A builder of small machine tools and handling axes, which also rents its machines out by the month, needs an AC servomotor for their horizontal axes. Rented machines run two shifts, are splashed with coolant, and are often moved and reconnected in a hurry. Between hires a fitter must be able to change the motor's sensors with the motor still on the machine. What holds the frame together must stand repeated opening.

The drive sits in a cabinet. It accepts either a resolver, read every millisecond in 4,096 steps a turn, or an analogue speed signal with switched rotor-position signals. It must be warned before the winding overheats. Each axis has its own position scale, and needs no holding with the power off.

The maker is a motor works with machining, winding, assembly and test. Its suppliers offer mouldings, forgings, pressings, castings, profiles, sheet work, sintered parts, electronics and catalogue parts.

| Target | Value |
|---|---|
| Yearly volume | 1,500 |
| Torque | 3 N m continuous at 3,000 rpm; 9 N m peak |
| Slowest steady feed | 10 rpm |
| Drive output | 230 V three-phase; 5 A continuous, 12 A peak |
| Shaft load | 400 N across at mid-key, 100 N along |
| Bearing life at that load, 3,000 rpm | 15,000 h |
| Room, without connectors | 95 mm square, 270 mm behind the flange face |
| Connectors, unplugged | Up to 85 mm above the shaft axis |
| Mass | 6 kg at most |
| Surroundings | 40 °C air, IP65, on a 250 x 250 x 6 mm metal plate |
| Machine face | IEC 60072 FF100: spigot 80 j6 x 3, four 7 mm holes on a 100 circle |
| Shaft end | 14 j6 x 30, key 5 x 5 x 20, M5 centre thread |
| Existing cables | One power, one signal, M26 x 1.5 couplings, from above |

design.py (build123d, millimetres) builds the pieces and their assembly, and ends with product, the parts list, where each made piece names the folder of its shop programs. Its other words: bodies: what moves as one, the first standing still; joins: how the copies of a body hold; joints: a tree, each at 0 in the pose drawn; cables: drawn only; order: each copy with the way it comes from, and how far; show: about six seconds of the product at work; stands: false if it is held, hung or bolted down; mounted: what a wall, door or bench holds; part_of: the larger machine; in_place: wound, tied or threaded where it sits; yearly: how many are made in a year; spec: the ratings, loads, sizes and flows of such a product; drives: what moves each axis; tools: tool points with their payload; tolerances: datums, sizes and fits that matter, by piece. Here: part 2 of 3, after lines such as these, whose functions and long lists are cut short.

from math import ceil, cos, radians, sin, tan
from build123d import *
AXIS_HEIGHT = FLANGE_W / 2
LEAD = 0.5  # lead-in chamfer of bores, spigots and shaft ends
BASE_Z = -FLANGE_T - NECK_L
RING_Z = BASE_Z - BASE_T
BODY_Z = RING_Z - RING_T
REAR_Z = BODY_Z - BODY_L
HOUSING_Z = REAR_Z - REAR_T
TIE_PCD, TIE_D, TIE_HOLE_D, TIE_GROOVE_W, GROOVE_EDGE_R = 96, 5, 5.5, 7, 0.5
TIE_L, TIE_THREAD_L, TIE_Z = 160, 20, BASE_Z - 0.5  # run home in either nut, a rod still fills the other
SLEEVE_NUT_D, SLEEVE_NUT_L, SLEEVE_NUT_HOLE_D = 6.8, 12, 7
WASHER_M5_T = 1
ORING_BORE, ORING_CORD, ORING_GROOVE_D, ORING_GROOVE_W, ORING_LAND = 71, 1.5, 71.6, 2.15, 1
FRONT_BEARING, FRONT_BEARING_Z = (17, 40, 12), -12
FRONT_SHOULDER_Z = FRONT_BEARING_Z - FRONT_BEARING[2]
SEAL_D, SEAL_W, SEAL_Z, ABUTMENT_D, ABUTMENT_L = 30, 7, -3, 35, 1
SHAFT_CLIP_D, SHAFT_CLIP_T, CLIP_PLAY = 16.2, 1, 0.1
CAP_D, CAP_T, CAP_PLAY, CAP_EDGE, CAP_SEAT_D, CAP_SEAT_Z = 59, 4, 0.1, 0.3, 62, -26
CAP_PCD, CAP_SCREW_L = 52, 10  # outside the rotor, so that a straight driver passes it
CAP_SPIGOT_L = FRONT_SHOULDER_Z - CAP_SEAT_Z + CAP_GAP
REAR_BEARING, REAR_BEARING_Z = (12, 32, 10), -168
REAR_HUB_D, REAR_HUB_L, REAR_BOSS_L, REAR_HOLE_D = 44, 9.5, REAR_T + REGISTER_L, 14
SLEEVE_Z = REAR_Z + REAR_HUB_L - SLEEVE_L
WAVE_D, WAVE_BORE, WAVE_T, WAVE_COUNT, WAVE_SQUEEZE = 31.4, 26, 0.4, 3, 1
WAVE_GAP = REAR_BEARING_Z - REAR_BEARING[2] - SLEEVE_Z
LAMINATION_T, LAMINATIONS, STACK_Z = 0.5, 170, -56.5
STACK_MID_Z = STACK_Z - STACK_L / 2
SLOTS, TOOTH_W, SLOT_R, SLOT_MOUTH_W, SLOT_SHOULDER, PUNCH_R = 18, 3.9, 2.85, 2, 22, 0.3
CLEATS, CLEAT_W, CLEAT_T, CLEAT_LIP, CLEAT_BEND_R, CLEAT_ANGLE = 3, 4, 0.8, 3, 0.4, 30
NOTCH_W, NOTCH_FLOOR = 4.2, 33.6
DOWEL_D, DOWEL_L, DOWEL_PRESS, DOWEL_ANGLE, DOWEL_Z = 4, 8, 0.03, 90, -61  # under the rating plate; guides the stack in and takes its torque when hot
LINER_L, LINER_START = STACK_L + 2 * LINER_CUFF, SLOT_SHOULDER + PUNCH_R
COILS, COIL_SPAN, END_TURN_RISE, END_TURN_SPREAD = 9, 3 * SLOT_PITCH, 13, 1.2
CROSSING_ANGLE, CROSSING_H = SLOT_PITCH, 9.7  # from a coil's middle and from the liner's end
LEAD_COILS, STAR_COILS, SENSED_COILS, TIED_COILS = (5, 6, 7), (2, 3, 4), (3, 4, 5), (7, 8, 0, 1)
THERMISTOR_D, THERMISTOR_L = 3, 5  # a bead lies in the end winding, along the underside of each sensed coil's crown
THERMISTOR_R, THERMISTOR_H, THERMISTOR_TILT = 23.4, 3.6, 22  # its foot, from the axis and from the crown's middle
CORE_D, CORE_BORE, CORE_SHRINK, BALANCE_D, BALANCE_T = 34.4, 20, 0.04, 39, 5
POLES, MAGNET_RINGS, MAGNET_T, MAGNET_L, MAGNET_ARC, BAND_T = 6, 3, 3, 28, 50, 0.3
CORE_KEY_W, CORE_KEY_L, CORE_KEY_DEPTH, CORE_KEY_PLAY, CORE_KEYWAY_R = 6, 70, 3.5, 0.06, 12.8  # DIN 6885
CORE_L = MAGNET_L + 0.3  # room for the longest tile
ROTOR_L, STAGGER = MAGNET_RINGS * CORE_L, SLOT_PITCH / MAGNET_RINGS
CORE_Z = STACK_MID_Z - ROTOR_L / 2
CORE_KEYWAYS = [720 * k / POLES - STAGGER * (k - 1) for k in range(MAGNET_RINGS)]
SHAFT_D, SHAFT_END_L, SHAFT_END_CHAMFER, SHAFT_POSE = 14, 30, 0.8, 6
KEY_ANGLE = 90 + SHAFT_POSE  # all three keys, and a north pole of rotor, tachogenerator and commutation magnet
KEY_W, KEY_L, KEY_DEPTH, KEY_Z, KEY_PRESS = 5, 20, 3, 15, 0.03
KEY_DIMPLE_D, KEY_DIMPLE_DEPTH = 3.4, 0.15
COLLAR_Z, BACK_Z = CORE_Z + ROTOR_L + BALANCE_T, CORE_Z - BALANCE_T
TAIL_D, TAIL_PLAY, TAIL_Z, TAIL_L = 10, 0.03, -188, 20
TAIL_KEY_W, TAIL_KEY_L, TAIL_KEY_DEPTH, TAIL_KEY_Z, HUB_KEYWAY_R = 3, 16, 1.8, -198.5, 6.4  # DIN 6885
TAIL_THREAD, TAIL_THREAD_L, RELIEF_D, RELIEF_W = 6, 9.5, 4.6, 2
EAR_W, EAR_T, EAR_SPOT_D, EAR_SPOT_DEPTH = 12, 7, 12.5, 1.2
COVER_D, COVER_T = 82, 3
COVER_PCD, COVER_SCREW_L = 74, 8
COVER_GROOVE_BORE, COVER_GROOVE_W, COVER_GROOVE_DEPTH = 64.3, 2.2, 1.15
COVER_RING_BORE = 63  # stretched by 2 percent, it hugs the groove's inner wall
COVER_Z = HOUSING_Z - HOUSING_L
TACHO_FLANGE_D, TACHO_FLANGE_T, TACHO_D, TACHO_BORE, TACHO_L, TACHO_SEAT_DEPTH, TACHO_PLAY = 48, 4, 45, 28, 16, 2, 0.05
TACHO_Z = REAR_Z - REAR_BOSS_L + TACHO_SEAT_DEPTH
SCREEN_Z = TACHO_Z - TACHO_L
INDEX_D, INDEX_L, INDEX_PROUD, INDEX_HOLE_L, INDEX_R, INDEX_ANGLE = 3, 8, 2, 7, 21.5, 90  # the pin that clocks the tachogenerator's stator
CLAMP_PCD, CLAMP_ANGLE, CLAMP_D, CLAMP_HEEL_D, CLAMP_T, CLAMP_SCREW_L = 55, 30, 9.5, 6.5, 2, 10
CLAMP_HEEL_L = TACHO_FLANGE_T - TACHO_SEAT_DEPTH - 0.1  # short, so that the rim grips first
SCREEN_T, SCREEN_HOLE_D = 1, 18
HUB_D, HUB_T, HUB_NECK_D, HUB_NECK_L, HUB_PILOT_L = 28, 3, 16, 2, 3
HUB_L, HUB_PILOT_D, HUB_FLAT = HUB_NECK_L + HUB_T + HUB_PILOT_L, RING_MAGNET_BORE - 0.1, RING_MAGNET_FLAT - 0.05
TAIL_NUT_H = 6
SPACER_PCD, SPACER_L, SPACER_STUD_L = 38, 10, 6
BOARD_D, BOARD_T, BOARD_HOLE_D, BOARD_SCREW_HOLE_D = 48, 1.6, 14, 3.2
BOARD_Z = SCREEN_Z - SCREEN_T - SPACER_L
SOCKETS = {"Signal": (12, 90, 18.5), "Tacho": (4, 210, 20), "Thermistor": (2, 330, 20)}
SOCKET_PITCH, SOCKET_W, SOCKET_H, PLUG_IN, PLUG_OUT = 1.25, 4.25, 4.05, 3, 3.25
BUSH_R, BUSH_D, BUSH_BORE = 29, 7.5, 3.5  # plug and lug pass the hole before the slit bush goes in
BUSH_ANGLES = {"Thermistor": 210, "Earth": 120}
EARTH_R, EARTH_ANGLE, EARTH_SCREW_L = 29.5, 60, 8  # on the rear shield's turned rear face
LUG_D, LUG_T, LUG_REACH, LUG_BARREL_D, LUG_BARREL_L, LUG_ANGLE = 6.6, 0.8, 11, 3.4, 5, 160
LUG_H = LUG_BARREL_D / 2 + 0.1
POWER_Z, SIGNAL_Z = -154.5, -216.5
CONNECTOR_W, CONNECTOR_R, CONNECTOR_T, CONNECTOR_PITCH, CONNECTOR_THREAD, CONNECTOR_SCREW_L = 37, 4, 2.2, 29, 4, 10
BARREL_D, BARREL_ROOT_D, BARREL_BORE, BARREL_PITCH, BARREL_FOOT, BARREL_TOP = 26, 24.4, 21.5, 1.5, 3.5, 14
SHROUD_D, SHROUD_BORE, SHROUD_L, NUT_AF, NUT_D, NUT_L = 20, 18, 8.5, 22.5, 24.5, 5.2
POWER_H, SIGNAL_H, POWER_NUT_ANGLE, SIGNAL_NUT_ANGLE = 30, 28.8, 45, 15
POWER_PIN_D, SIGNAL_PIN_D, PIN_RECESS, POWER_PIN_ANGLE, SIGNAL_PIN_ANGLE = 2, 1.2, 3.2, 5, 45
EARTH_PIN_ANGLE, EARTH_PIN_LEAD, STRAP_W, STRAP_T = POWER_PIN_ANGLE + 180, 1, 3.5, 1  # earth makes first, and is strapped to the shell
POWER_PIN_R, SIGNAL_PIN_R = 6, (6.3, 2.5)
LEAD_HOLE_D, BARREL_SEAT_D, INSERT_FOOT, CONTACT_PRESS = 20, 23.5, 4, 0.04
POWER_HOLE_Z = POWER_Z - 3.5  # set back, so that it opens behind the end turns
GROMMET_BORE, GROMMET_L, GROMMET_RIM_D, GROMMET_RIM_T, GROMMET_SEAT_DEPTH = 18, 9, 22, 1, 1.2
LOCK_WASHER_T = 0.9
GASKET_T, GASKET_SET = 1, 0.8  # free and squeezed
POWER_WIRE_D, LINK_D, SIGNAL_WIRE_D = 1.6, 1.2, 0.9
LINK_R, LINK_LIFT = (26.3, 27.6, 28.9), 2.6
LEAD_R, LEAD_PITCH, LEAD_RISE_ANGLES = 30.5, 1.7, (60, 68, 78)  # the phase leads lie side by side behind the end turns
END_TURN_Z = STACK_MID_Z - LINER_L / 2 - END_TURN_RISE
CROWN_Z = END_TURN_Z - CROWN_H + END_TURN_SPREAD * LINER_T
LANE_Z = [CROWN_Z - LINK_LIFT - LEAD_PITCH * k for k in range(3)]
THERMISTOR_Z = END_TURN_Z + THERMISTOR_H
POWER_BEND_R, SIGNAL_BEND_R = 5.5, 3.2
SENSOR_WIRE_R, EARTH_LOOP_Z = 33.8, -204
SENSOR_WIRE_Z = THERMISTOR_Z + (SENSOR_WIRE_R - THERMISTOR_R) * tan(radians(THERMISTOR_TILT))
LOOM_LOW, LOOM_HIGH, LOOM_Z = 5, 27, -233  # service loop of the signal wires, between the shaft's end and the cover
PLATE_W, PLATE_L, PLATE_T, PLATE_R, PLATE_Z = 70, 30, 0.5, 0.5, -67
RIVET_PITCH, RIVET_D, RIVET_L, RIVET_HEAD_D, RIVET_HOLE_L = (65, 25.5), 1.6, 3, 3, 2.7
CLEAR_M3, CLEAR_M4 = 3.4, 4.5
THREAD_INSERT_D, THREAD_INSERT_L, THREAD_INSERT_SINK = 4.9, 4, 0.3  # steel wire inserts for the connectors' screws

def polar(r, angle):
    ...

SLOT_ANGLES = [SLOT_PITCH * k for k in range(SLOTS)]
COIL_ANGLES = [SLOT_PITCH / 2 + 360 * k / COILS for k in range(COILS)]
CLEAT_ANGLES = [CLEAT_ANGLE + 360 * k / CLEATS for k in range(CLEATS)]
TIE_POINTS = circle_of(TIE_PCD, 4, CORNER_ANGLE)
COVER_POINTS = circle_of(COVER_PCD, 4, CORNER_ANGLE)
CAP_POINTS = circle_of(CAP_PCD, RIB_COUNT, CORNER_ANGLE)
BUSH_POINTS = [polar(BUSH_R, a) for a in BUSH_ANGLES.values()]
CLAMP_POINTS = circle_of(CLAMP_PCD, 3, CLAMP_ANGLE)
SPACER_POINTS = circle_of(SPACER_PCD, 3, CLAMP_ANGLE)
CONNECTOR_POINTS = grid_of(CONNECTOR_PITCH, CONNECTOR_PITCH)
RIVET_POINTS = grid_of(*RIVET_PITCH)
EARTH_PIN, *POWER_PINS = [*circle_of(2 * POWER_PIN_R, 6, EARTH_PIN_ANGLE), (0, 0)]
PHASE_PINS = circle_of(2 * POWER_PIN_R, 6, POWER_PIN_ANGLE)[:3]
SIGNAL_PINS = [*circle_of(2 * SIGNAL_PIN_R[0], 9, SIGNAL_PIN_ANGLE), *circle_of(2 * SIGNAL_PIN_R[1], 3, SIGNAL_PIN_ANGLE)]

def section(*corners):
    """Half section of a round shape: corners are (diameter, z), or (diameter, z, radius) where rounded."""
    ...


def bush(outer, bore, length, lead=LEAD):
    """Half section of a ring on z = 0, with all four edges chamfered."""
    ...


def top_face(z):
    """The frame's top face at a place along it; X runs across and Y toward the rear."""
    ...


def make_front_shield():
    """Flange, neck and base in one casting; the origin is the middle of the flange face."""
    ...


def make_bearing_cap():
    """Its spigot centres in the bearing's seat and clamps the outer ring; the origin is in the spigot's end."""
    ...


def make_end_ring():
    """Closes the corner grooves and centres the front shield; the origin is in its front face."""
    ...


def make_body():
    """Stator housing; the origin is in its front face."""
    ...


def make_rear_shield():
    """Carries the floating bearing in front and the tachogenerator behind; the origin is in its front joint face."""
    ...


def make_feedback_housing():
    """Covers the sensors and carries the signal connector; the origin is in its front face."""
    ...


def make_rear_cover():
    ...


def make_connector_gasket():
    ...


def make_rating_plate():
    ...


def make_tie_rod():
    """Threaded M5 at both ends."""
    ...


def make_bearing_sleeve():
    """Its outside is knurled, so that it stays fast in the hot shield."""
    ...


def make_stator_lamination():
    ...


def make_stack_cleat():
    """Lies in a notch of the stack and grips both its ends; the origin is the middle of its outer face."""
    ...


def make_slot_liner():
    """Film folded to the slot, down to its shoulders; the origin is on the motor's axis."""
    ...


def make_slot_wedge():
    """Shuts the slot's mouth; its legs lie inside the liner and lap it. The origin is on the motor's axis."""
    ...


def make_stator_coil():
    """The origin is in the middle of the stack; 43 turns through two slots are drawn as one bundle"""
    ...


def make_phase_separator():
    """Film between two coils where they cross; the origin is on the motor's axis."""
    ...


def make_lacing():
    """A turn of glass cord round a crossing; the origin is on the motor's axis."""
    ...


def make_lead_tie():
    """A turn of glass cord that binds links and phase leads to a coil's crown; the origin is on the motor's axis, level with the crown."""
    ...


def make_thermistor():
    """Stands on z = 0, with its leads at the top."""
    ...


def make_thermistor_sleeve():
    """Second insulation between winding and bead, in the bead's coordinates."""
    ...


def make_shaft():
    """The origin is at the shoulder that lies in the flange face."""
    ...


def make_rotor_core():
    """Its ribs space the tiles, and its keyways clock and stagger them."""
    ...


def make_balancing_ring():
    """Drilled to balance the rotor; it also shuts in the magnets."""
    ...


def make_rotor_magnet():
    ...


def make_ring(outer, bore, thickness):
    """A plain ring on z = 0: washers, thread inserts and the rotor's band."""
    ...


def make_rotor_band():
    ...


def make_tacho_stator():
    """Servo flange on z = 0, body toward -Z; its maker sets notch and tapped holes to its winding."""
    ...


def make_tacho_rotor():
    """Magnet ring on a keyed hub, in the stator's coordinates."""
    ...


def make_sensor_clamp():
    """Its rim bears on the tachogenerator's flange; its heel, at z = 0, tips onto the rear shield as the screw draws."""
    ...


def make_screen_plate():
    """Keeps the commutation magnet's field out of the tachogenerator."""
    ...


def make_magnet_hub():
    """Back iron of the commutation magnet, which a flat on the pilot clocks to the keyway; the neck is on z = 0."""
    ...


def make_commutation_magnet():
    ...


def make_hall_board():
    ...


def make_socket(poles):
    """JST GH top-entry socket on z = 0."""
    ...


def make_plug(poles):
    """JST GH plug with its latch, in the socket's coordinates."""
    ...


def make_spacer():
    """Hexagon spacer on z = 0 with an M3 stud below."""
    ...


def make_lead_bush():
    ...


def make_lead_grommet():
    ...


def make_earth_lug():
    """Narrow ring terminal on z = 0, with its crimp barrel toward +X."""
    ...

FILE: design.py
# ======== Connectors, bought; each stands on z = 0 ========

def make_connector_base():
    with BuildPart() as base:
        with BuildSketch():
            RectangleRounded(CONNECTOR_W, CONNECTOR_W, CONNECTOR_R)
            with Locations(*CONNECTOR_POINTS):
                Circle(CLEAR_M4 / 2, mode=Mode.SUBTRACT)
        extrude(amount=CONNECTOR_T)
        fillet(base.faces().sort_by(Axis.Z)[-1].outer_wire().edges(), 0.4)
        Cylinder(BARREL_D / 2, BARREL_FOOT, align=(Align.CENTER, Align.CENTER, Align.MIN))
        Hole((BARREL_SEAT_D - CONTACT_PRESS) / 2)
    return base.part


def make_connector_barrel():
    """The coupling thread is drawn as rings"""
    turns = round((BARREL_TOP - BARREL_FOOT) / BARREL_PITCH)
    ring = ((BARREL_ROOT_D, 0.1), (BARREL_D, 0.4), (BARREL_D, 0.6), (BARREL_ROOT_D, 0.9))
    waves = [(d, BARREL_FOOT + BARREL_PITCH * (k + share)) for k in range(turns) for d, share in ring]
    with BuildPart() as barrel:
        revolve(section((BARREL_BORE, 0), (BARREL_SEAT_D, 0), (BARREL_SEAT_D, BARREL_FOOT), (BARREL_ROOT_D, BARREL_FOOT), *waves,
                        (BARREL_ROOT_D, BARREL_TOP), (BARREL_BORE, BARREL_TOP)), Axis.Z)
    return barrel.part


def make_connector_insert(height, nut_angle, pins, pin_d):
    """Insulator with hexagon, shroud and polarising rib."""
    nut_z, floor_z, plug_d = height - SHROUD_L - NUT_L, height - SHROUD_L - 2, BARREL_BORE + CONTACT_PRESS
    with BuildPart() as insert:
        revolve(section((0, INSERT_FOOT), (plug_d, INSERT_FOOT), (plug_d, nut_z), (NUT_D - 1, nut_z), (NUT_D, nut_z + LEAD), (NUT_D, nut_z + NUT_L - LEAD),
                        (NUT_D - 1, nut_z + NUT_L), (SHROUD_D, nut_z + NUT_L), (SHROUD_D, height, 0.3), (SHROUD_BORE, height, 0.3),
                        (SHROUD_BORE, floor_z), (0, floor_z)), Axis.Z)
        with BuildSketch():
            RegularPolygon(NUT_AF / 2, 6, major_radius=False, rotation=nut_angle)
        extrude(amount=height, mode=Mode.INTERSECT)
        with Locations((0, SHROUD_BORE / 2, floor_z)):
            Box(1.5, 1.6, SHROUD_L, align=(Align.CENTER, Align.CENTER, Align.MIN))
        with Locations(*pins):
            Hole((pin_d - CONTACT_PRESS) / 2)
    return insert.part


def make_connector_pin(height, pin_d):
    with BuildPart() as pin:
        Cylinder(pin_d / 2, height - PIN_RECESS - 1, align=(Align.CENTER, Align.CENTER, Align.MIN))
        fillet(pin.edges().sort_by(Axis.Z)[-1], 0.4 * pin_d)
    return pin.part


def make_earth_strap():
    """Joins the earth pin, on +X, to the barrel; the origin is on the connector's axis."""
    with BuildPart() as strap:
        with BuildSketch():
            SlotCenterPoint((BARREL_BORE / 2, 0), (POWER_PIN_R, 0), STRAP_W)
            Circle((BARREL_BORE + CONTACT_PRESS) / 2, mode=Mode.INTERSECT)
            with Locations((POWER_PIN_R, 0)):
                Circle((POWER_PIN_D - CONTACT_PRESS) / 2, mode=Mode.SUBTRACT)
        extrude(amount=-STRAP_T)
    return strap.part


# ======== Standard parts, bought ========

def make_screw(d, length, head_d, head_h, key_af, crown):
    """The head bears on z = 0."""
    with BuildPart() as screw:
        revolve(section((0, -length), (0.8 * d, -length), (d, 0.1 * d - length), (d, 0), (head_d, 0), (head_d, head_h, crown), (0, head_h)), Axis.Z)
        with BuildSketch(Plane.XY.offset(head_h)):
            RegularPolygon(key_af / 2, 6, major_radius=False)
        extrude(amount=-0.55 * head_h, mode=Mode.SUBTRACT)
    return screw.part


def make_sleeve_nut():
    """Socket head with a collar, on a sleeve that is tapped M5."""
    with BuildPart() as nut:
        revolve(section((TIE_D, -SLEEVE_NUT_L), (SLEEVE_NUT_D, -SLEEVE_NUT_L), (SLEEVE_NUT_D, 0), (10, 0), (10, 1, 0.3), (8.5, 1), (8.5, 6, 0.5),
                        (0, 6), (0, 0), (TIE_D, 0)), Axis.Z)
        with BuildSketch(Plane.XY.offset(6)):
            RegularPolygon(4 / 2, 6, major_radius=False)
        extrude(amount=-3, mode=Mode.SUBTRACT)
    return nut.part


def make_nut(d, af, height):
    with BuildPart() as nut:
        with BuildSketch():
            RegularPolygon(af / 2, 6, major_radius=False)
            Circle(d / 2, mode=Mode.SUBTRACT)
        extrude(amount=height)
    return nut.part


def make_dome_nut():
    with BuildPart() as nut:
        add(make_nut(TIE_D, 8, 4))
        revolve(section((TIE_D, 4), (7.6, 4), (7.6, 10, 3.7), (0, 10), (0, 6), (TIE_D, 6)), Axis.Z)
    return nut.part


def make_flange_nut():
    with BuildPart() as nut:
        add(make_nut(TAIL_THREAD, 10, TAIL_NUT_H))
        revolve(section((TAIL_THREAD, 0), (14.2, 0), (14.2, 1.1), (9, 2.2), (TAIL_THREAD, 2.2)), Axis.Z)
    return nut.part


def make_lock_washer():
    with BuildPart() as washer:
        add(make_ring(7.6, 4.1, LOCK_WASHER_T))
        Box(4, 0.5, 4 * LOCK_WASHER_T, align=(Align.MIN, Align.CENTER, Align.CENTER), mode=Mode.SUBTRACT)
    return washer.part


def make_drive_rivet():
    with BuildPart() as rivet:
        revolve(section((0, -RIVET_L), (RIVET_D, -RIVET_L), (RIVET_D, 0), (RIVET_HEAD_D, 0), (RIVET_HEAD_D, 1.1, 1), (0, 1.1)), Axis.Z)
    return rivet.part


def make_dowel(d, length):
    with BuildPart() as dowel:
        Cylinder(d / 2, length, align=(Align.CENTER, Align.CENTER, Align.MIN))
        chamfer(dowel.edges().filter_by(GeomType.CIRCLE), 0.1 * d)
    return dowel.part


def make_key(width, length):
    """Lies along Z, on y = 0."""
    with BuildPart() as key:
        with BuildSketch(Plane.ZX):
            SlotOverall(length, width)
        extrude(amount=width)
        chamfer(key.edges().group_by(Axis.Y)[-1], 0.25)
    return key.part


def make_output_key():
    """Has a round dimple at each end."""
    with BuildPart() as key:
        add(make_key(KEY_W, KEY_L))
        with Locations(Plane.ZX.offset(KEY_W)):
            with GridLocations(KEY_L - KEY_W, 0, 2, 1):
                Hole(KEY_DIMPLE_D / 2, KEY_DIMPLE_DEPTH)
    return key.part


def make_bearing_ring(bearing, outer):
    bore, outside, width = bearing
    parting_d, ball_d = bore + 0.32 * (outside - bore), 0.29 * (outside - bore)
    with BuildPart() as ring:
        revolve(bush(outside, parting_d + 0.5, width, 0.3) if outer else bush(parting_d, bore, width, 0.3), Axis.Z)
        with Locations((0, 0, width / 2)):
            Torus((bore + outside) / 4, ball_d / 2 + (0 if outer else 0.03), mode=Mode.ADD if outer else Mode.SUBTRACT)
    return ring.part


def make_retaining_ring(groove_d, thickness, width):
    """Drawn in its groove, with the gap and the two eyes on +Y."""
    eye_r = groove_d / 2 + 0.8 * width
    with BuildPart() as ring:
        with BuildSketch():
            Circle(groove_d / 2 + width)
            Circle(groove_d / 2, mode=Mode.SUBTRACT)
            with Locations((-1.6 * width, eye_r - 0.3), (1.6 * width, eye_r - 0.3)):
                Circle(0.55 * width)
                Circle(0.25 * width, mode=Mode.SUBTRACT)
            Rectangle(2.2 * width, groove_d, align=(Align.CENTER, Align.MIN), mode=Mode.SUBTRACT)
        extrude(amount=thickness)
    return ring.part


def make_wave_washer():
    """Drawn higher than its gap by the squeeze."""
    rise = (WAVE_GAP + WAVE_SQUEEZE - WAVE_T) / 2
    rims = [Edge.make_spline([(*polar(d / 2, a), rise * (1 + cos(radians(WAVE_COUNT * a)))) for a in range(0, 360, 15)], periodic=True)
            for d in (WAVE_BORE, WAVE_D)]
    with BuildPart() as washer:
        add(Solid.extrude(Face.make_surface_from_curves(*rims), (0, 0, WAVE_T)))
    return washer.part


def make_shaft_seal():
    """Its open side is on z = 0 and faces the outside, whose water or oil presses the lip on. Grease fills the room between the lips, which are drawn into the shaft."""
    lip_d, dust_d, back_z = FRONT_BEARING[0] - 0.4, FRONT_BEARING[0] - 0.1, 1.8 - SEAL_W
    with BuildPart() as seal:
        revolve(section((SEAL_D + 0.2, 0), (SEAL_D + 0.2, -SEAL_W), (dust_d, -SEAL_W), (dust_d, 0.4 - SEAL_W), (lip_d + 2.5, back_z), (lip_d, -2),
                        (lip_d + 1.5, -1), (lip_d + 4.5, -1), (lip_d + 4.5, back_z), (SEAL_D - 3, back_z), (SEAL_D - 3, 0)), Axis.Z)
    return seal.part


def make_o_ring(bore):
    with BuildPart() as ring:
        Torus((bore + ORING_CORD) / 2, ORING_CORD / 2)
    return ring.part


# ======== Places ========

MOTOR = Location(Plane((0, 0, AXIS_HEIGHT), x_dir=(0, 1, 0), z_dir=(1, 0, 0)))


def at(z, point=(0, 0), turn=0):
    """At a station, facing the shaft end."""
    return MOTOR * Pos(*point, z) * Rot(0, 0, turn)


def behind(z, point=(0, 0), turn=0):
    """At a station, facing the rear."""
    return at(z, point, turn) * Rot(0, 180, 0)


def on_top(z, height=0, point=(0, 0)):
    """On the frame's top face."""
    return MOTOR * Location(top_face(z)) * Pos(*point, height)


def on_board(name):
    _, angle, radius = SOCKETS[name]
    return behind(BOARD_Z) * Rot(0, 0, angle) * Pos(radius, 0, BOARD_T)


def oring_z(root_z, way):
    return root_z + way * (ORING_LAND + ORING_GROOVE_W / 2)


CROSSINGS = [at(STACK_MID_Z + end * (LINER_L / 2 + CROSSING_H), turn=a + CROSSING_ANGLE) for end in (1, -1) for a in COIL_ANGLES]
CONNECTOR_SCREWS = [(z, p) for z in (POWER_Z, SIGNAL_Z) for p in CONNECTOR_POINTS]
EARTH_PLACE = behind(REAR_Z - REAR_BOSS_L, polar(EARTH_R, EARTH_ANGLE), LUG_ANGLE + 180)
THERMISTOR_ANGLES = [COIL_ANGLES[k] for k in SENSED_COILS]
THERMISTOR_PLACES = [at(THERMISTOR_Z, polar(THERMISTOR_R, a), a) * Rot(0, 90 - THERMISTOR_TILT, 0) for a in THERMISTOR_ANGLES]
# Station and angle of each core's north pole, and of the middle of each tile; north and south alternate
CORES = [(CORE_Z + CORE_L * k, KEY_ANGLE - a) for k, a in enumerate(CORE_KEYWAYS)]
TILES = [(z + CORE_L / 2, a + 360 * k / POLES) for z, a in CORES for k in range(POLES)]

if __name__ == "__main__":
    lamination, cleat, liner, wedge, coil = make_stator_lamination(), make_stack_cleat(), make_slot_liner(), make_slot_wedge(), make_stator_coil()
    separator, lacing, magnet, balancing_ring = make_phase_separator(), make_lacing(), make_rotor_magnet(), make_balancing_ring()
    o_ring, tie_rod, sleeve_nut, dome_nut, tie_washer = make_o_ring(ORING_BORE), make_tie_rod(), make_sleeve_nut(), make_dome_nut(), make_ring(10, 5.3, WASHER_M5_T)
    clamp, spacer, rivet, lock_washer, gasket = make_sensor_clamp(), make_spacer(), make_drive_rivet(), make_lock_washer(), make_connector_gasket()
    base, barrel, core, lead_bush = make_connector_base(), make_connector_barrel(), make_rotor_core(), make_lead_bush()
    thermistor, thermistor_sleeve, lead_tie, cap_screw = make_thermistor(), make_thermistor_sleeve(), make_lead_tie(), make_screw(3, CAP_SCREW_L, 5.5, 3, 2.5, 0.3)
    power_pin, signal_pin = make_connector_pin(POWER_H, POWER_PIN_D), make_connector_pin(SIGNAL_H, SIGNAL_PIN_D)
    connector_screw, clamp_screw = make_screw(4, CONNECTOR_SCREW_L, 7, 4, 3, 0.4), make_screw(3, CLAMP_SCREW_L, 5.5, 3, 2.5, 0.3)
    thread_insert = make_ring(THREAD_INSERT_D + CONTACT_PRESS, CONNECTOR_THREAD, THREAD_INSERT_L)
    cover_screw, board_screw = make_screw(3, COVER_SCREW_L, 5.7, 1.65, 2, 1.5), make_screw(3, 6, 5.7, 1.65, 2, 1.5)
    assembly = Compound(children=[
        at(0) * make_front_shield(),  # Front shield-1
        at(RING_Z) * make_end_ring(),  # End ring-1
        at(BODY_Z) * make_body(),  # Body-1
        at(REAR_Z) * make_rear_shield(),  # Rear shield-1
        at(HOUSING_Z) * make_feedback_housing(),  # Feedback housing-1
        at(COVER_Z + COVER_GROOVE_DEPTH / 2) * make_o_ring(COVER_GROOVE_BORE),  # Cover O-ring-1
        behind(COVER_Z) * make_rear_cover(),  # Rear cover-1
        *[behind(COVER_Z - COVER_T, p) * cover_screw for p in COVER_POINTS],  # Cover screw
        *[at(oring_z(z, way)) * o_ring for z, way in ((RING_Z, -1), (BODY_Z, -1), (REAR_Z, 1), (HOUSING_Z, -1))],  # O-ring
        *[at(BASE_Z, p) * sleeve_nut for p in TIE_POINTS],  # Sleeve nut
        *[at(TIE_Z, p) * tie_rod for p in TIE_POINTS],  # Tie rod
        *[behind(HOUSING_Z - EAR_T, p) * tie_washer for p in TIE_POINTS],  # Tie washer
        *[behind(HOUSING_Z - EAR_T - WASHER_M5_T, p, 15) * dome_nut for p in TIE_POINTS],  # Dome nut
        on_top(DOWEL_Z, -DOWEL_L) * make_dowel(DOWEL_D, DOWEL_L),  # Stator dowel-1
        on_top(PLATE_Z) * make_rating_plate(),  # Rating plate-1
        *[on_top(PLATE_Z, PLATE_T, p) * rivet for p in RIVET_POINTS],  # Drive rivet
        *[at(STACK_Z - LAMINATION_T * (k + 1)) * lamination for k in range(LAMINATIONS)],  # Stator lamination
        *[at(STACK_MID_Z, polar(NOTCH_FLOOR + CLEAT_BEND_R + CLEAT_T, a), a) * cleat for a in CLEAT_ANGLES],  # Stack cleat
        *[at(STACK_MID_Z, turn=a) * liner for a in SLOT_ANGLES],  # Slot liner
        *[at(STACK_MID_Z, turn=a) * wedge for a in SLOT_ANGLES],  # Slot wedge
        *[at(STACK_MID_Z, turn=a) * coil for a in COIL_ANGLES],  # Stator coil
        *[place * separator for place in CROSSINGS],  # Phase separator
        *[place * lacing for place in CROSSINGS],  # Lacing cord
        *[at(END_TURN_Z, turn=COIL_ANGLES[k]) * lead_tie for k in TIED_COILS],  # Lead tie
        *[place * thermistor for place in THERMISTOR_PLACES],  # Thermistor
        *[place * thermistor_sleeve for place in THERMISTOR_PLACES],  # Thermistor sleeve
        at(0, turn=SHAFT_POSE) * make_shaft(),  # Shaft-1
        at(KEY_Z, turn=SHAFT_POSE) * Pos(0, SHAFT_D / 2 - KEY_DEPTH) * make_output_key(),  # Output key-1
        at(STACK_MID_Z, turn=SHAFT_POSE) * Pos(0, CORE_BORE / 2 - CORE_KEY_DEPTH) * make_key(CORE_KEY_W, CORE_KEY_L),  # Core key-1
        *[at(z, turn=a) * core for z, a in CORES],  # Rotor core
        *[at(z) * balancing_ring for z in (CORE_Z + ROTOR_L, BACK_Z)],  # Balancing ring
        *[at(z - MAGNET_L / 2, turn=a - MAGNET_ARC / 2) * magnet for z, a in TILES],  # Rotor magnet
        at(CORE_Z) * make_rotor_band(),  # Rotor band-1
        at(SEAL_Z) * make_shaft_seal(),  # Shaft seal-1
        at(FRONT_SHOULDER_Z) * make_bearing_ring(FRONT_BEARING, False),  # Front bearing inner ring-1
        at(FRONT_SHOULDER_Z) * make_bearing_ring(FRONT_BEARING, True),  # Front bearing outer ring-1
        at(FRONT_BEARING_Z) * make_retaining_ring(SHAFT_CLIP_D, SHAFT_CLIP_T, 2.3),  # Shaft circlip-1
        at(FRONT_SHOULDER_Z) * make_bearing_cap(),  # Bearing cap-1
        *[behind(FRONT_SHOULDER_Z - CAP_SPIGOT_L - CAP_T, p) * cap_screw for p in CAP_POINTS],  # Cap screw
        behind(REAR_BEARING_Z) * make_bearing_ring(REAR_BEARING, False),  # Rear bearing inner ring-1
        behind(REAR_BEARING_Z) * make_bearing_ring(REAR_BEARING, True),  # Rear bearing outer ring-1
        at(SLEEVE_Z) * make_bearing_sleeve(),  # Bearing sleeve-1
        at(SLEEVE_Z - WAVE_SQUEEZE / 2) * make_wave_washer(),  # Wave washer-1
        *[behind(REAR_Z - REAR_BOSS_L, p) * lead_bush for p in BUSH_POINTS],  # Lead bush
        at(TACHO_Z - INDEX_PROUD, polar(INDEX_R, INDEX_ANGLE)) * make_dowel(INDEX_D, INDEX_L),  # Index pin-1
        EARTH_PLACE * make_earth_lug(),  # Earth lug-1
        EARTH_PLACE * Pos(0, 0, LUG_T) * Rot(0, 0, 180) * make_ring(7, 4.1, LOCK_WASHER_T),  # Earth washer-1
        EARTH_PLACE * Pos(0, 0, LUG_T + LOCK_WASHER_T) * make_screw(4, EARTH_SCREW_L, 7, 4, 3, 0.4),  # Earth screw-1
        at(TACHO_Z) * make_tacho_stator(),  # Tacho stator-1
        at(TACHO_Z, turn=KEY_ANGLE) * make_tacho_rotor(),  # Tacho rotor-1
        at(TAIL_KEY_Z, turn=SHAFT_POSE) * Pos(0, TAIL_D / 2 - TAIL_KEY_DEPTH) * make_key(TAIL_KEY_W, TAIL_KEY_L),  # Tail key-1
        *[behind(TACHO_Z - TACHO_FLANGE_T + CLAMP_HEEL_L, p) * clamp for p in CLAMP_POINTS],  # Sensor clamp
        *[behind(TACHO_Z - TACHO_FLANGE_T - CLAMP_T, p) * clamp_screw for p in CLAMP_POINTS],  # Clamp screw
        behind(SCREEN_Z) * make_screen_plate(),  # Screen plate-1
        *[behind(SCREEN_Z - SCREEN_T, p) * spacer for p in SPACER_POINTS],  # Board spacer
        behind(SCREEN_Z, turn=KEY_ANGLE - 180) * make_magnet_hub(),  # Magnet hub-1
        behind(SCREEN_Z - HUB_NECK_L - HUB_T, turn=KEY_ANGLE - 180) * make_commutation_magnet(),  # Commutation magnet-1
        behind(SCREEN_Z - HUB_L) * make_flange_nut(),  # Tail nut-1
        behind(BOARD_Z) * make_hall_board(),  # Hall board-1
        *[behind(BOARD_Z - BOARD_T, p) * board_screw for p in SPACER_POINTS],  # Board screw
        on_board("Signal") * make_socket(SOCKETS["Signal"][0]),  # Signal socket-1
        on_board("Signal") * make_plug(SOCKETS["Signal"][0]),  # Signal plug-1
        on_board("Tacho") * make_socket(SOCKETS["Tacho"][0]),  # Tacho socket-1
        on_board("Tacho") * make_plug(SOCKETS["Tacho"][0]),  # Tacho plug-1
        on_board("Thermistor") * make_socket(SOCKETS["Thermistor"][0]),  # Thermistor socket-1
        on_board("Thermistor") * make_plug(SOCKETS["Thermistor"][0]),  # Thermistor plug-1
        on_top(POWER_HOLE_Z, -GROMMET_SEAT_DEPTH) * make_lead_grommet(),  # Lead grommet-1
        *[on_top(z, -THREAD_INSERT_SINK - THREAD_INSERT_L, p) * thread_insert for z, p in CONNECTOR_SCREWS],  # Thread insert
        *[on_top(z) * gasket for z in (POWER_Z, SIGNAL_Z)],  # Connector gasket
        on_top(POWER_Z, GASKET_SET) * base,  # Power connector base-1
        on_top(POWER_Z, GASKET_SET) * barrel,  # Power connector barrel-1
        on_top(POWER_Z, GASKET_SET) * make_connector_insert(POWER_H, POWER_NUT_ANGLE, [EARTH_PIN, *POWER_PINS], POWER_PIN_D),  # Power connector insert-1
        *[on_top(POWER_Z, GASKET_SET + 1, p) * power_pin for p in POWER_PINS],  # Power connector pin
        on_top(POWER_Z, GASKET_SET + 1, EARTH_PIN) * make_connector_pin(POWER_H + EARTH_PIN_LEAD, POWER_PIN_D),  # Power connector earth pin-1
        on_top(POWER_Z, GASKET_SET + INSERT_FOOT) * Rot(0, 0, EARTH_PIN_ANGLE) * make_earth_strap(),  # Power connector earth strap-1
        on_top(SIGNAL_Z, GASKET_SET) * base,  # Signal connector base-1
        on_top(SIGNAL_Z, GASKET_SET) * barrel,  # Signal connector barrel-1
        on_top(SIGNAL_Z, GASKET_SET) * make_connector_insert(SIGNAL_H, SIGNAL_NUT_ANGLE, SIGNAL_PINS, SIGNAL_PIN_D),  # Signal connector insert-1
        *[on_top(SIGNAL_Z, GASKET_SET + 1, p) * signal_pin for p in SIGNAL_PINS],  # Signal connector pin
        *[on_top(z, GASKET_SET + CONNECTOR_T, p) * lock_washer for z, p in CONNECTOR_SCREWS],  # Lock washer
        *[on_top(z, GASKET_SET + CONNECTOR_T + LOCK_WASHER_T, p) * connector_screw for z, p in CONNECTOR_SCREWS],  # Connector screw
    ])


# ======== Product ========

def copies(piece, count, first=1):
    return [f"{piece}-{k}" for k in range(first, first + count)]


def made(folder, material, finish, **more):
    return {"folder": folder, "material": material, "finish": finish, **more}


def bought(name, material, finish, grams, **more):
    return {"bought": name, "material": material, "finish": finish, "grams": grams, **more}


def thread(male, d, pitch, start, end, point=(0, 0)):
    return {"male": male, "d": d, "pitch": pitch, "from": [*point, start], "to": [*point, end]}


def put(names, way, travel, **more):
    return {"put": [names] if isinstance(names, str) else names, "from": way, "travel": travel, **more}


def outward(angle, length=1):
    """The direction from the shaft toward an angle about it."""
    return [0, *polar(length, angle)]


def around(angle, sense=1):
    """The direction round the shaft at an angle about it."""
    return outward(angle + 90 * sense)


def spot(r, angle, z, aside=0):
    """A point at a radius, an angle and a station, moved aside round the shaft."""
    return (at(z, turn=angle) * Pos(r, aside)).position


def under_pin(z, pin, height=GASKET_SET + 1):
    """The crimp barrel of a connector's pin, or a point below it."""
    return on_top(z, height, pin).position


def wire(d, colour, *stops):
    """Each stop is a point and the direction of the wire there."""
    return {"d": d, "finish": f"{colour} plastic", "through": [["frame", list(point), list(way)] for point, way in stops]}


def bent_stops(radius, *corners):
    """Straight runs from corner to corner, joined by bends of one radius."""
    ways = [(b - a).normalized() for a, b in zip(corners, corners[1:])]
    stops = [(corners[0], ways[0])]
    for corner, before, after in zip(corners[1:], ways, ways[1:]):
        reach = radius * tan(radians(before.get_angle(after) / 2))
        stops += [(corner - before * reach, before), (corner + after * reach, after)]
    stops.append((corners[-1], ways[-1]))
    return [stop for k, stop in enumerate(stops) if k == 0 or (stop[0] - stops[k - 1][0]).length > 0.05]


def arc_stops(r, z, start, end):
    """Round the shaft from one angle to another."""
    steps = ceil(abs(end - start) / 20)
    return [(spot(r, a, z), around(a, 1 if end > start else -1)) for a in (start + (end - start) * k / steps for k in range(steps + 1))]


def coil_link(r, start, end):
    """Lies on the rear end turns, from the crown of one coil to that of another."""
    first, *_, last = arc_stops(r, CROWN_Z, start, end)
    return wire(LINK_D, "#d8c7a0", first, *arc_stops(r, LANE_Z[0], start, end)[1:-1], last)


def phase_lead(colour, coil, z, pin, rise):
    """From a coil's crown along the end turns and up to its pin. Until it is tied it can cut across the empty bore, which lifts the connector by 20 or more."""
    start, end = COIL_ANGLES[coil], 360 + rise
    *lane, (last, way) = arc_stops(LEAD_R, z, start + 30, end)
    return wire(POWER_WIRE_D, colour, (spot(LINK_R[-1], start, CROWN_Z), around(start)), *lane,
                *bent_stops(POWER_BEND_R, last, last + Vector(way) * POWER_BEND_R, under_pin(POWER_Z, pin, -GROMMET_L + 2), under_pin(POWER_Z, pin)))

def earth_lead():
    """From its pin through the rear shield, behind which its slack is drawn out, to the lug."""
    angle, lug, loop_z = BUSH_ANGLES["Earth"], EARTH_PLACE * Pos(LUG_REACH, 0, LUG_H), EARTH_LOOP_Z
    turn = (lug * Pos(POWER_BEND_R + 0.5, 0)).position
    return wire(POWER_WIRE_D, "#7fb52e", *bent_stops(
        POWER_BEND_R, under_pin(POWER_Z, EARTH_PIN), under_pin(POWER_Z, EARTH_PIN, -GROMMET_L + 2), spot(BUSH_R, angle, LANE_Z[-1] - 2),
        spot(BUSH_R, angle, loop_z), Vector(loop_z, turn.Y, turn.Z), turn, lug.position))


def plug_pole(name, pole):
    """Radius, angle and place aside where a wire leaves its plug."""
    poles, angle, radius = SOCKETS[name]
    return radius, 180 - angle, SOCKET_PITCH * (pole - (poles - 1) / 2)


def signal_wire(pole, pin):
    """In a service loop, 30 longer than it takes to hold the plug outside the housing."""
    r, angle, aside = plug_pole("Signal", pole)
    turn_z = PLUG_Z - SIGNAL_BEND_R - 0.5
    loop = ((r, PLUG_Z), (r, turn_z), (LOOM_LOW, turn_z), (LOOM_LOW, LOOM_Z), (LOOM_HIGH, LOOM_Z), (LOOM_HIGH, SIGNAL_Z - pin[1] - 1))
    return wire(SIGNAL_WIRE_D, WIRE_COLOURS[pole], *bent_stops(
        SIGNAL_BEND_R, *(spot(height, angle, z, aside) for height, z in loop), under_pin(SIGNAL_Z, pin, -5), under_pin(SIGNAL_Z, pin)))


def over_board(name, pole):
    """Corners from a plug rearward, with slack to pull it, and out past the board's edge."""
    r, angle, aside = plug_pole(name, pole)
    turn_z = PLUG_Z - 2 * SIGNAL_BEND_R
    return [spot(r, angle, PLUG_Z, aside), spot(r, angle, turn_z, aside), spot(BUSH_R, angle, turn_z, aside)]


def tacho_wire(pole):
    _, angle, aside = plug_pole("Tacho", pole)
    z = TACHO_Z - TACHO_L / 2
    return wire(SIGNAL_WIRE_D, WIRE_COLOURS[pole],
                *bent_stops(SIGNAL_BEND_R, *over_board("Tacho", pole), spot(BUSH_R, angle, z, aside), spot(TACHO_D / 2, angle, z, aside)))


def bead_lead(angle, aside):
    """Corners from a thermistor out of its sleeve."""
    reach, rise = polar(THERMISTOR_L, THERMISTOR_TILT)
    return [spot(THERMISTOR_R + reach, angle, THERMISTOR_Z + rise, aside), spot(SENSOR_WIRE_R, angle, SENSOR_WIRE_Z, aside)]


def thermistor_link(start, end):
    """Round the outside of the end turns, from one bead to the next."""
    between = [spot(SENSOR_WIRE_R, start + (end - start) * k / 3, SENSOR_WIRE_Z) for k in (1, 2)]
    return wire(SIGNAL_WIRE_D, "yellow", *bent_stops(SIGNAL_BEND_R, *bead_lead(start, SOCKET_PITCH / 2), *between, *bead_lead(end, -SOCKET_PITCH / 2)[::-1]))


def thermistor_wire(pole, bead_angle):
    """From the plug through the rear shield to the bead at one end of the chain."""
    _, angle, aside = plug_pole("Thermistor", pole)
    along = [spot(SENSOR_WIRE_R, a, END_TURN_Z - 2, aside) for a in range(BUSH_ANGLES["Thermistor"], round(bead_angle) - 1, -20)]
    return wire(SIGNAL_WIRE_D, "blue", *bent_stops(
        SIGNAL_BEND_R, *over_board("Thermistor", pole), spot(BUSH_R, angle, LANE_Z[-1] - 2, aside), *along, *bead_lead(bead_angle, aside)[::-1]))


FRONT, REAR, ABOVE, BELOW = [1, 0, 0], [-1, 0, 0], [0, 0, 1], [0, 0, -1]
PLUG_Z = BOARD_Z - BOARD_T - SOCKET_H - PLUG_OUT
WIRE_COLOURS = ["red", "black", "yellow", "green", "blue", "white", "brown", "grey", "orange", "#7a3fa0", "#e58fb0", "#39b6b0"]
BLACK = "#222326 paint"
POWER_CONNECTOR = "circular power connector, 6 pins and leading earth bonded to the shell, snap-in crimp contacts, 400 V 16 A, M26 x 1.5, square flange"
SIGNAL_CONNECTOR = "circular signal connector, 12 pins, 60 V 3 A, M26 x 1.5, square flange"
TACHO = "brushless tachogenerator, frameless, 6 poles, 3 V at 1,000 rpm, 48 servo flange, phased to its keyway and notch"
STACK = copies("Stator lamination", LAMINATIONS)
POWER_PARTS = ["Power connector base-1", "Power connector barrel-1", "Power connector insert-1", "Power connector earth pin-1",
               *copies("Power connector pin", len(POWER_PINS))]
SIGNAL_PARTS = ["Signal connector base-1", "Signal connector barrel-1", "Signal connector insert-1", *copies("Signal connector pin", len(SIGNAL_PINS))]
MAGNETS, ROTOR_CORES = copies("Rotor magnet", POLES * MAGNET_RINGS), copies("Rotor core", MAGNET_RINGS)
THERMISTORS, THERMISTOR_SLEEVES = copies("Thermistor", len(SENSED_COILS)), copies("Thermistor sleeve", len(SENSED_COILS))
LEAD_TIES, LEAD_BUSHES, CONNECTOR_WASHERS, CONNECTOR_BOLTS = copies("Lead tie", len(TIED_COILS)), copies("Lead bush", 2), copies("Lock washer", 8), copies("Connector screw", 8)
THREAD_INSERTS = copies("Thread insert", len(CONNECTOR_SCREWS))  # four in the body, then four in the feedback housing

product = {
    "name": "Brushless AC servomotor",
    "yearly": 1500,
    "pieces": {
        "Front shield": made("front_shield", "aluminium A356", BLACK),  # flange face, spigot and dish are masked and stay bare
        "End ring": made("end_ring", "aluminium A356", BLACK),
        "Body": made("body", "aluminium 6063-T6", BLACK),
        "Rear shield": made("rear_shield", "aluminium A356", BLACK),
        "Feedback housing": made("feedback_housing", "aluminium A356", BLACK),
        "Rear cover": made("rear_cover", "aluminium 5052-H32", BLACK),
        "Connector gasket": made("connector_gasket", "rubber FKM", "black rubber"),
        "Rating plate": made("rating_plate", "aluminium 5052-H32", "aluminium"),
        "Tie rod": made("tie_rod", "alloy steel 42CrMo4", "blackened steel"),
        "Bearing sleeve": made("bearing_sleeve", "steel C45", "steel"),
        "Stator lamination": made("stator_lamination", "electrical steel M400-50A", "grey steel"),  # with an insulating phosphate coat
        "Stack cleat": made("stack_cleat", "steel DC01", "steel"),
        "Slot liner": made("slot_liner", "PPSU", "#efe8d2 plastic"),
        "Slot wedge": made("slot_wedge", "PPSU", "#efe8d2 plastic"),
        "Phase separator": made("phase_separator", "PPSU", "#efe8d2 plastic"),
        "Shaft": made("shaft", "steel C45", "steel"),
        "Rotor core": made("rotor_core", "sintered steel", "steel"),
        "Bearing cap": made("bearing_cap", "aluminium 6061-T6", "aluminium"),
        "Balancing ring": made("balancing_ring", "aluminium 6061-T6", "aluminium"),
        "Sensor clamp": made("sensor_clamp", "free-cutting steel 11SMnPb30", "zinc steel"),
        "Screen plate": made("screen_plate", "steel DC01", "zinc steel"),
        "Magnet hub": made("magnet_hub", "free-cutting steel 11SMnPb30", "zinc steel"),
        "Hall board": made("hall_board", "FR4", "green"),
        "Stator coil": bought("enamelled copper winding wire 0.67 mm, class H, 11.5 m", "copper", "copper", 37),
        "Lacing cord": bought("glass lacing cord 1.5 x 0.4", "fabric", "#d8c7a0 plastic", 0.1),
        "Lead tie": bought("glass lacing cord 1.5 x 0.4, for leads", "fabric", "#d8c7a0 plastic", 0.1),
        "Thermistor": bought("bead of a triple PTC thermistor 145 C, DIN 44082, with double-insulated PTFE leads", "epoxy", "#b8322a plastic", 0.1),
        "Thermistor sleeve": bought("closed glass sleeve 3 x 0.5, class H, 4 kV, for protective separation to IEC 61800-5-1", "glass fibre", "#d8c7a0 plastic", 0.1),
        "Rotor magnet": bought("NdFeB N35SH arc magnet, R17.2 x 3 x 28, 50 degrees, nickel plated", "NdFeB", "nickel", 10.3),
        "Rotor band": bought("glass banding tape 0.08 mm in epoxy", "glass fibre", "#c9b46a plastic", 6),
        # Both bearings are 2Z with clearance C3, and filled for life with polyurea grease for 150 C
        "Front bearing inner ring": {"bought": "BEARING 6203"},
        "Front bearing outer ring": {"bought": "BEARING 6203"},
        "Rear bearing inner ring": {"bought": "BEARING 6201"},
        "Rear bearing outer ring": {"bought": "BEARING 6201"},
        "Shaft circlip": bought("circlip DIN 471 17 x 1", "spring steel", "blackened steel", 0.8, flexible=True),
        "Cap screw": {"bought": f"ISO4762 M3x{CAP_SCREW_L}"},  # 0.6 N m, with thread lock
        "Wave washer": bought("wave spring washer 31.4 x 26 x 0.4, 3 high, 75 N at 2", "spring steel", "blackened steel", 0.8, flexible=True),
        "Shaft seal": bought("radial shaft seal DIN 3760 AS 17 x 30 x 7 FKM, with dust lip and stainless spring, greased", "rubber FKM", "black rubber", 5),
        "O-ring": {"bought": f"ORING {ORING_BORE}x{ORING_CORD}", "material": "rubber FKM"},
        "Cover O-ring": {"bought": f"ORING {COVER_RING_BORE}x{ORING_CORD}", "material": "rubber FKM"},
        "Output key": bought("parallel key DIN 6885 A 5 x 5 x 20", "steel C45", "steel", 3.7),
        "Core key": bought("parallel key DIN 6885 A 6 x 6 x 70", "steel C45", "steel", 19.4),
        "Tail key": bought("parallel key DIN 6885 A 3 x 3 x 16", "steel C45", "steel", 1.1),
        "Sleeve nut": bought("socket head sleeve nut M5 x 12 with collar", "steel", "blackened steel", 4,
                             threads=[thread(False, TIE_D, 0.8, -SLEEVE_NUT_L, 0)]),
        "Stator dowel": {"bought": f"ISO2338 {DOWEL_D}x{DOWEL_L}"},  # pressed flush, with sealant
        "Index pin": {"bought": f"ISO2338 {INDEX_D}x{INDEX_L}"},
        "Tie washer": {"bought": "ISO7089 M5", "finish": "blackened steel"},
        "Dome nut": {"bought": "DIN1587 M5", "finish": "zinc steel"},  # 3 N m, with thread lock
        "Cover screw": {"bought": f"ISO7380 M3x{COVER_SCREW_L}", "finish": "blackened steel"},  # set with thread lock
        "Thread insert": bought(f"tangless stainless wire thread insert M{CONNECTOR_THREAD} x {THREAD_INSERT_L}", "spring steel", "steel", 0.2,
                                threads=[thread(False, CONNECTOR_THREAD, 0.7, THREAD_INSERT_L, 0)]),
        "Connector screw": {"bought": f"ISO4762 M{CONNECTOR_THREAD}x{CONNECTOR_SCREW_L}"},  # drawn down until the gasket is squeezed by a fifth
        "Lock washer": bought("spring lock washer DIN 127 B4", "spring steel", "blackened steel", 0.2),
        "Drive rivet": bought("round head grooved pin ISO 8746 1.6 x 3", "steel", "nickel", 0.1),
        "Earth lug": bought("narrow crimp ring terminal M4, 1.5 mm2", "copper", "tin", 0.8),
        "Earth washer": bought("serrated lock washer M4", "spring steel", "zinc steel", 0.2),
        "Earth screw": {"bought": f"ISO4762 M4x{EARTH_SCREW_L}"},
        "Lead bush": bought("slit silicone grommet 7.5 x 3.5 x 13", "silicone", "#b8322a rubber", 0.5),
        "Lead grommet": bought("silicone grommet 20 x 18 x 9", "silicone", "#b8322a rubber", 0.8),
        "Tacho stator": bought(TACHO, "steel", "grey steel", 105,
                               threads=[thread(False, 3, 0.5, -TACHO_L, SPACER_STUD_L + 1 - TACHO_L, p) for p in SPACER_POINTS]),
        "Tacho rotor": bought(TACHO, "steel", "steel", 45),
        "Clamp screw": {"bought": f"ISO4762 M3x{CLAMP_SCREW_L}"},  # set with thread lock
        "Commutation magnet": bought("bonded NdFeB ring magnet 28 x 18 x 5, 6 poles on the face, magnetised to the flat in its bore", "NdFeB", "#3a3a3c plastic", 11),
        "Tail nut": bought("serrated flange nut DIN 6923 M6", "steel", "zinc steel", 3.2, threads=[thread(False, TAIL_THREAD, 1, 0, TAIL_NUT_H)]),
        "Board spacer": bought("hexagon spacer M3 x 10, male-female", "brass C360", "brass", 1.7,
                               threads=[thread(True, 3, 0.5, 0, -SPACER_STUD_L), thread(False, 3, 0.5, SPACER_L, SPACER_L - SPACER_STUD_L)]),
        "Board screw": {"bought": "ISO7380 M3x6"},  # set with thread lock, as are the spacers
        **{f"{name} socket": bought(f"JST GH socket BM{poles:02}B-GHS-TBT", "PA6-GF30", "#e9e2cf plastic", 0.04 * poles) for name, (poles, _, _) in SOCKETS.items()},
        **{f"{name} plug": bought(f"JST GH keyed plug GHR-{poles:02}V-S", "PBT-GF30", "white plastic", 0.03 * poles) for name, (poles, _, _) in SOCKETS.items()},
        "Power connector base": bought(POWER_CONNECTOR, "zinc", BLACK, 14),
        "Power connector barrel": bought(POWER_CONNECTOR, "brass C360", "nickel", 15),
        "Power connector insert": bought(POWER_CONNECTOR, "PA6-GF30 V0", "#26272b plastic", 8),
        "Power connector pin": bought(POWER_CONNECTOR, "brass C360", "silver", 0.7),
        "Power connector earth pin": bought(POWER_CONNECTOR, "brass C360", "silver", 0.7),
        "Power connector earth strap": bought(POWER_CONNECTOR, "phosphor bronze", "silver", 0.2),
        "Signal connector base": bought(SIGNAL_CONNECTOR, "zinc", BLACK, 14),
        "Signal connector barrel": bought(SIGNAL_CONNECTOR, "brass C360", "nickel", 15),
        "Signal connector insert": bought(SIGNAL_CONNECTOR, "PA6-GF30 V0", "#26272b plastic", 8),
        "Signal connector pin": bought(SIGNAL_CONNECTOR, "brass C360", "gold", 0.25),
    },
    "bodies": {
        "frame": ["Front shield-1"],
        "rotor": ["Shaft-1", "Output key-1", "Core key-1", *ROTOR_CORES, *copies("Balancing ring", 2), *MAGNETS, "Rotor band-1", "Front bearing inner ring-1",
                  "Rear bearing inner ring-1", "Shaft circlip-1", "Tail key-1", "Tacho rotor-1", "Magnet hub-1", "Commutation magnet-1", "Tail nut-1"],
    },
    "joins": [
        # The stack is cleated and shrunk into the body; the impregnating resin bonds sheets, cleats, winding and insulation
        *[[a, b, "glue"] for a, b in zip(STACK, STACK[1:])],
        *[[sheet, "Body-1", "press"] for sheet in STACK],
        ["Stator dowel-1", "Body-1", "press"],
        *[[name, STACK[0], "glue"] for name in copies("Stack cleat", CLEATS) + copies("Slot liner", SLOTS)],
        *[[f"Stator coil-{k + 1}", f"Slot liner-{(2 * k + side) % SLOTS + 1}", "glue"] for k in range(COILS) for side in (-1, 2)],
        *[[f"Slot wedge-{(2 * k + side) % SLOTS + 1}", f"Stator coil-{k + 1}", "glue"] for k in range(COILS) for side in (-1, 2)],
        *[[f"Phase separator-{k + 1}", f"Stator coil-{k % COILS + 1}", "glue"] for k in range(2 * COILS)],
        *[[f"Lacing cord-{k + 1}", f"Stator coil-{k % COILS + 1}", "tie"] for k in range(2 * COILS)],
        *[[name, f"Stator coil-{k + 1}", "tie"] for name, k in zip(LEAD_TIES, TIED_COILS)],
        *[[name, f"Stator coil-{k + 1}", "glue"] for name, k in zip(THERMISTOR_SLEEVES, SENSED_COILS)],
        *[[bead, sleeve, "glue"] for bead, sleeve in zip(THERMISTORS, THERMISTOR_SLEEVES)],
        *[[name, "Shaft-1", "press"] for name in (*ROTOR_CORES, *copies("Balancing ring", 2), "Front bearing inner ring-1",
                                                   "Rear bearing inner ring-1", "Output key-1", "Core key-1", "Tail key-1")],
        *[[name, ROTOR_CORES[k // POLES], "glue"] for k, name in enumerate(MAGNETS)],
        ["Balancing ring-1", ROTOR_CORES[-1], "glue"], ["Balancing ring-2", ROTOR_CORES[0], "glue"],
        *[["Rotor band-1", name, "glue"] for name in MAGNETS],
        ["Shaft circlip-1", "Shaft-1", "snap"],
        ["Shaft seal-1", "Front shield-1", "press"],
        ["Bearing sleeve-1", "Rear shield-1", "press"],
        *[[name, "Rear shield-1", "press"] for name in (*LEAD_BUSHES, "Index pin-1")],
        ["Lead grommet-1", "Body-1", "press"],
        *[[name, "Body-1" if k < 4 else "Feedback housing-1", "press"] for k, name in enumerate(THREAD_INSERTS)],  # they spring outward in their tapped holes
        ["Commutation magnet-1", "Magnet hub-1", "glue"],
        *[[f"{name} socket-1", "Hall board-1", "solder"] for name in SOCKETS],
        *[[f"{name} plug-1", f"{name} socket-1", "press"] for name in SOCKETS],  # each is held by its latch
        *[[name, "Body-1", "press"] for name in copies("Drive rivet", 4)],  # they grip by their raised grooves, which aren't drawn
        *[[name, holder, "press"] for base, barrel, insert, *pins in (POWER_PARTS, SIGNAL_PARTS)
          for name, holder in ((barrel, base), (insert, barrel), *((pin, insert) for pin in pins))],
        ["Power connector earth strap-1", "Power connector earth pin-1", "press"],
    ],
    "joints": [{"name": "shaft", "type": "hinge", "on": "frame", "moves": "rotor", "at": [0, 0, AXIS_HEIGHT], "axis": FRONT}],
    "drives": [{"joint": "shaft", "by": ["Stator coil-1", "Rotor magnet-1"], "rated": 3, "peak": 9, "speed": 18000, "brake": False}],
    # Rails, all from the drive in its cabinet, which has the fuses and the current limit, and whose stop circuit takes the torque off:
    #   230 V three-phase, 3.3 A and 10 A peak: power pins U, V, W to three coils in series each, joined in star; earth pin to the shell and the rear shield
    #   5 V, 40 mA, with a sense return: signal pins to the Hall board, whose three latches answer on three more pins
    #   tachogenerator, 9 V at 3,000 rpm on three phases and star, and the three thermistors in series: over the board to six signal pins
    #   the drive closes the speed loop on the tachogenerator; the machine closes the position loop on the scale or encoder of its own axis
    "cables": [
        *[phase_lead(*lead) for lead in zip(("black", "brown", "grey"), LEAD_COILS[::-1], LANE_Z, PHASE_PINS, LEAD_RISE_ANGLES)],
        earth_lead(),
        *[coil_link(r, COIL_ANGLES[first] + 120 * k, COIL_ANGLES[first] + 120 * (k + 1)) for r, first in zip(LINK_R, LEAD_COILS) for k in range(2)],
        *[coil_link(r, COIL_ANGLES[k], COIL_ANGLES[STAR_COILS[1]]) for r, k in zip(LINK_R, STAR_COILS[::2])],  # to the star point
        *[signal_wire(pole, pin) for pole, pin in enumerate(sorted(SIGNAL_PINS, reverse=True))],
        *[tacho_wire(pole) for pole in range(SOCKETS["Tacho"][0])],
        *[thermistor_wire(pole, angle) for pole, angle in enumerate(THERMISTOR_ANGLES[::2])],
        *[thermistor_link(a, b) for a, b in zip(THERMISTOR_ANGLES, THERMISTOR_ANGLES[1:])],
    ],
    "order": [
        {"group": "stator", "steps": [
            {"put": STACK[:1]},
            *[put(sheet, REAR, 10) for sheet in STACK[1:]],
            *[put(name, outward(a), 10) for name, a in zip(copies("Stack cleat", CLEATS), CLEAT_ANGLES)],
            put(copies("Slot liner", SLOTS), FRONT, 95),
            put(copies("Slot wedge", SLOTS), FRONT, 95),  # the inserting machine draws wedges and coils in on one stroke
            {"put": copies("Stator coil", COILS), "in_place": "wound"},
            put(copies("Phase separator", COILS), FRONT, 15),
            put(copies("Phase separator", COILS, COILS + 1), REAR, 15),
            {"put": copies("Lacing cord", 2 * COILS), "in_place": "tied"},
            *[put(name, [tan(radians(THERMISTOR_TILT)), *polar(1, a)], 15) for names in (THERMISTOR_SLEEVES, THERMISTORS) for name, a in zip(names, THERMISTOR_ANGLES)]]},
        {"group": "end ring", "steps": [{"put": ["End ring-1"]}, put("O-ring-2", REAR, 10)]},
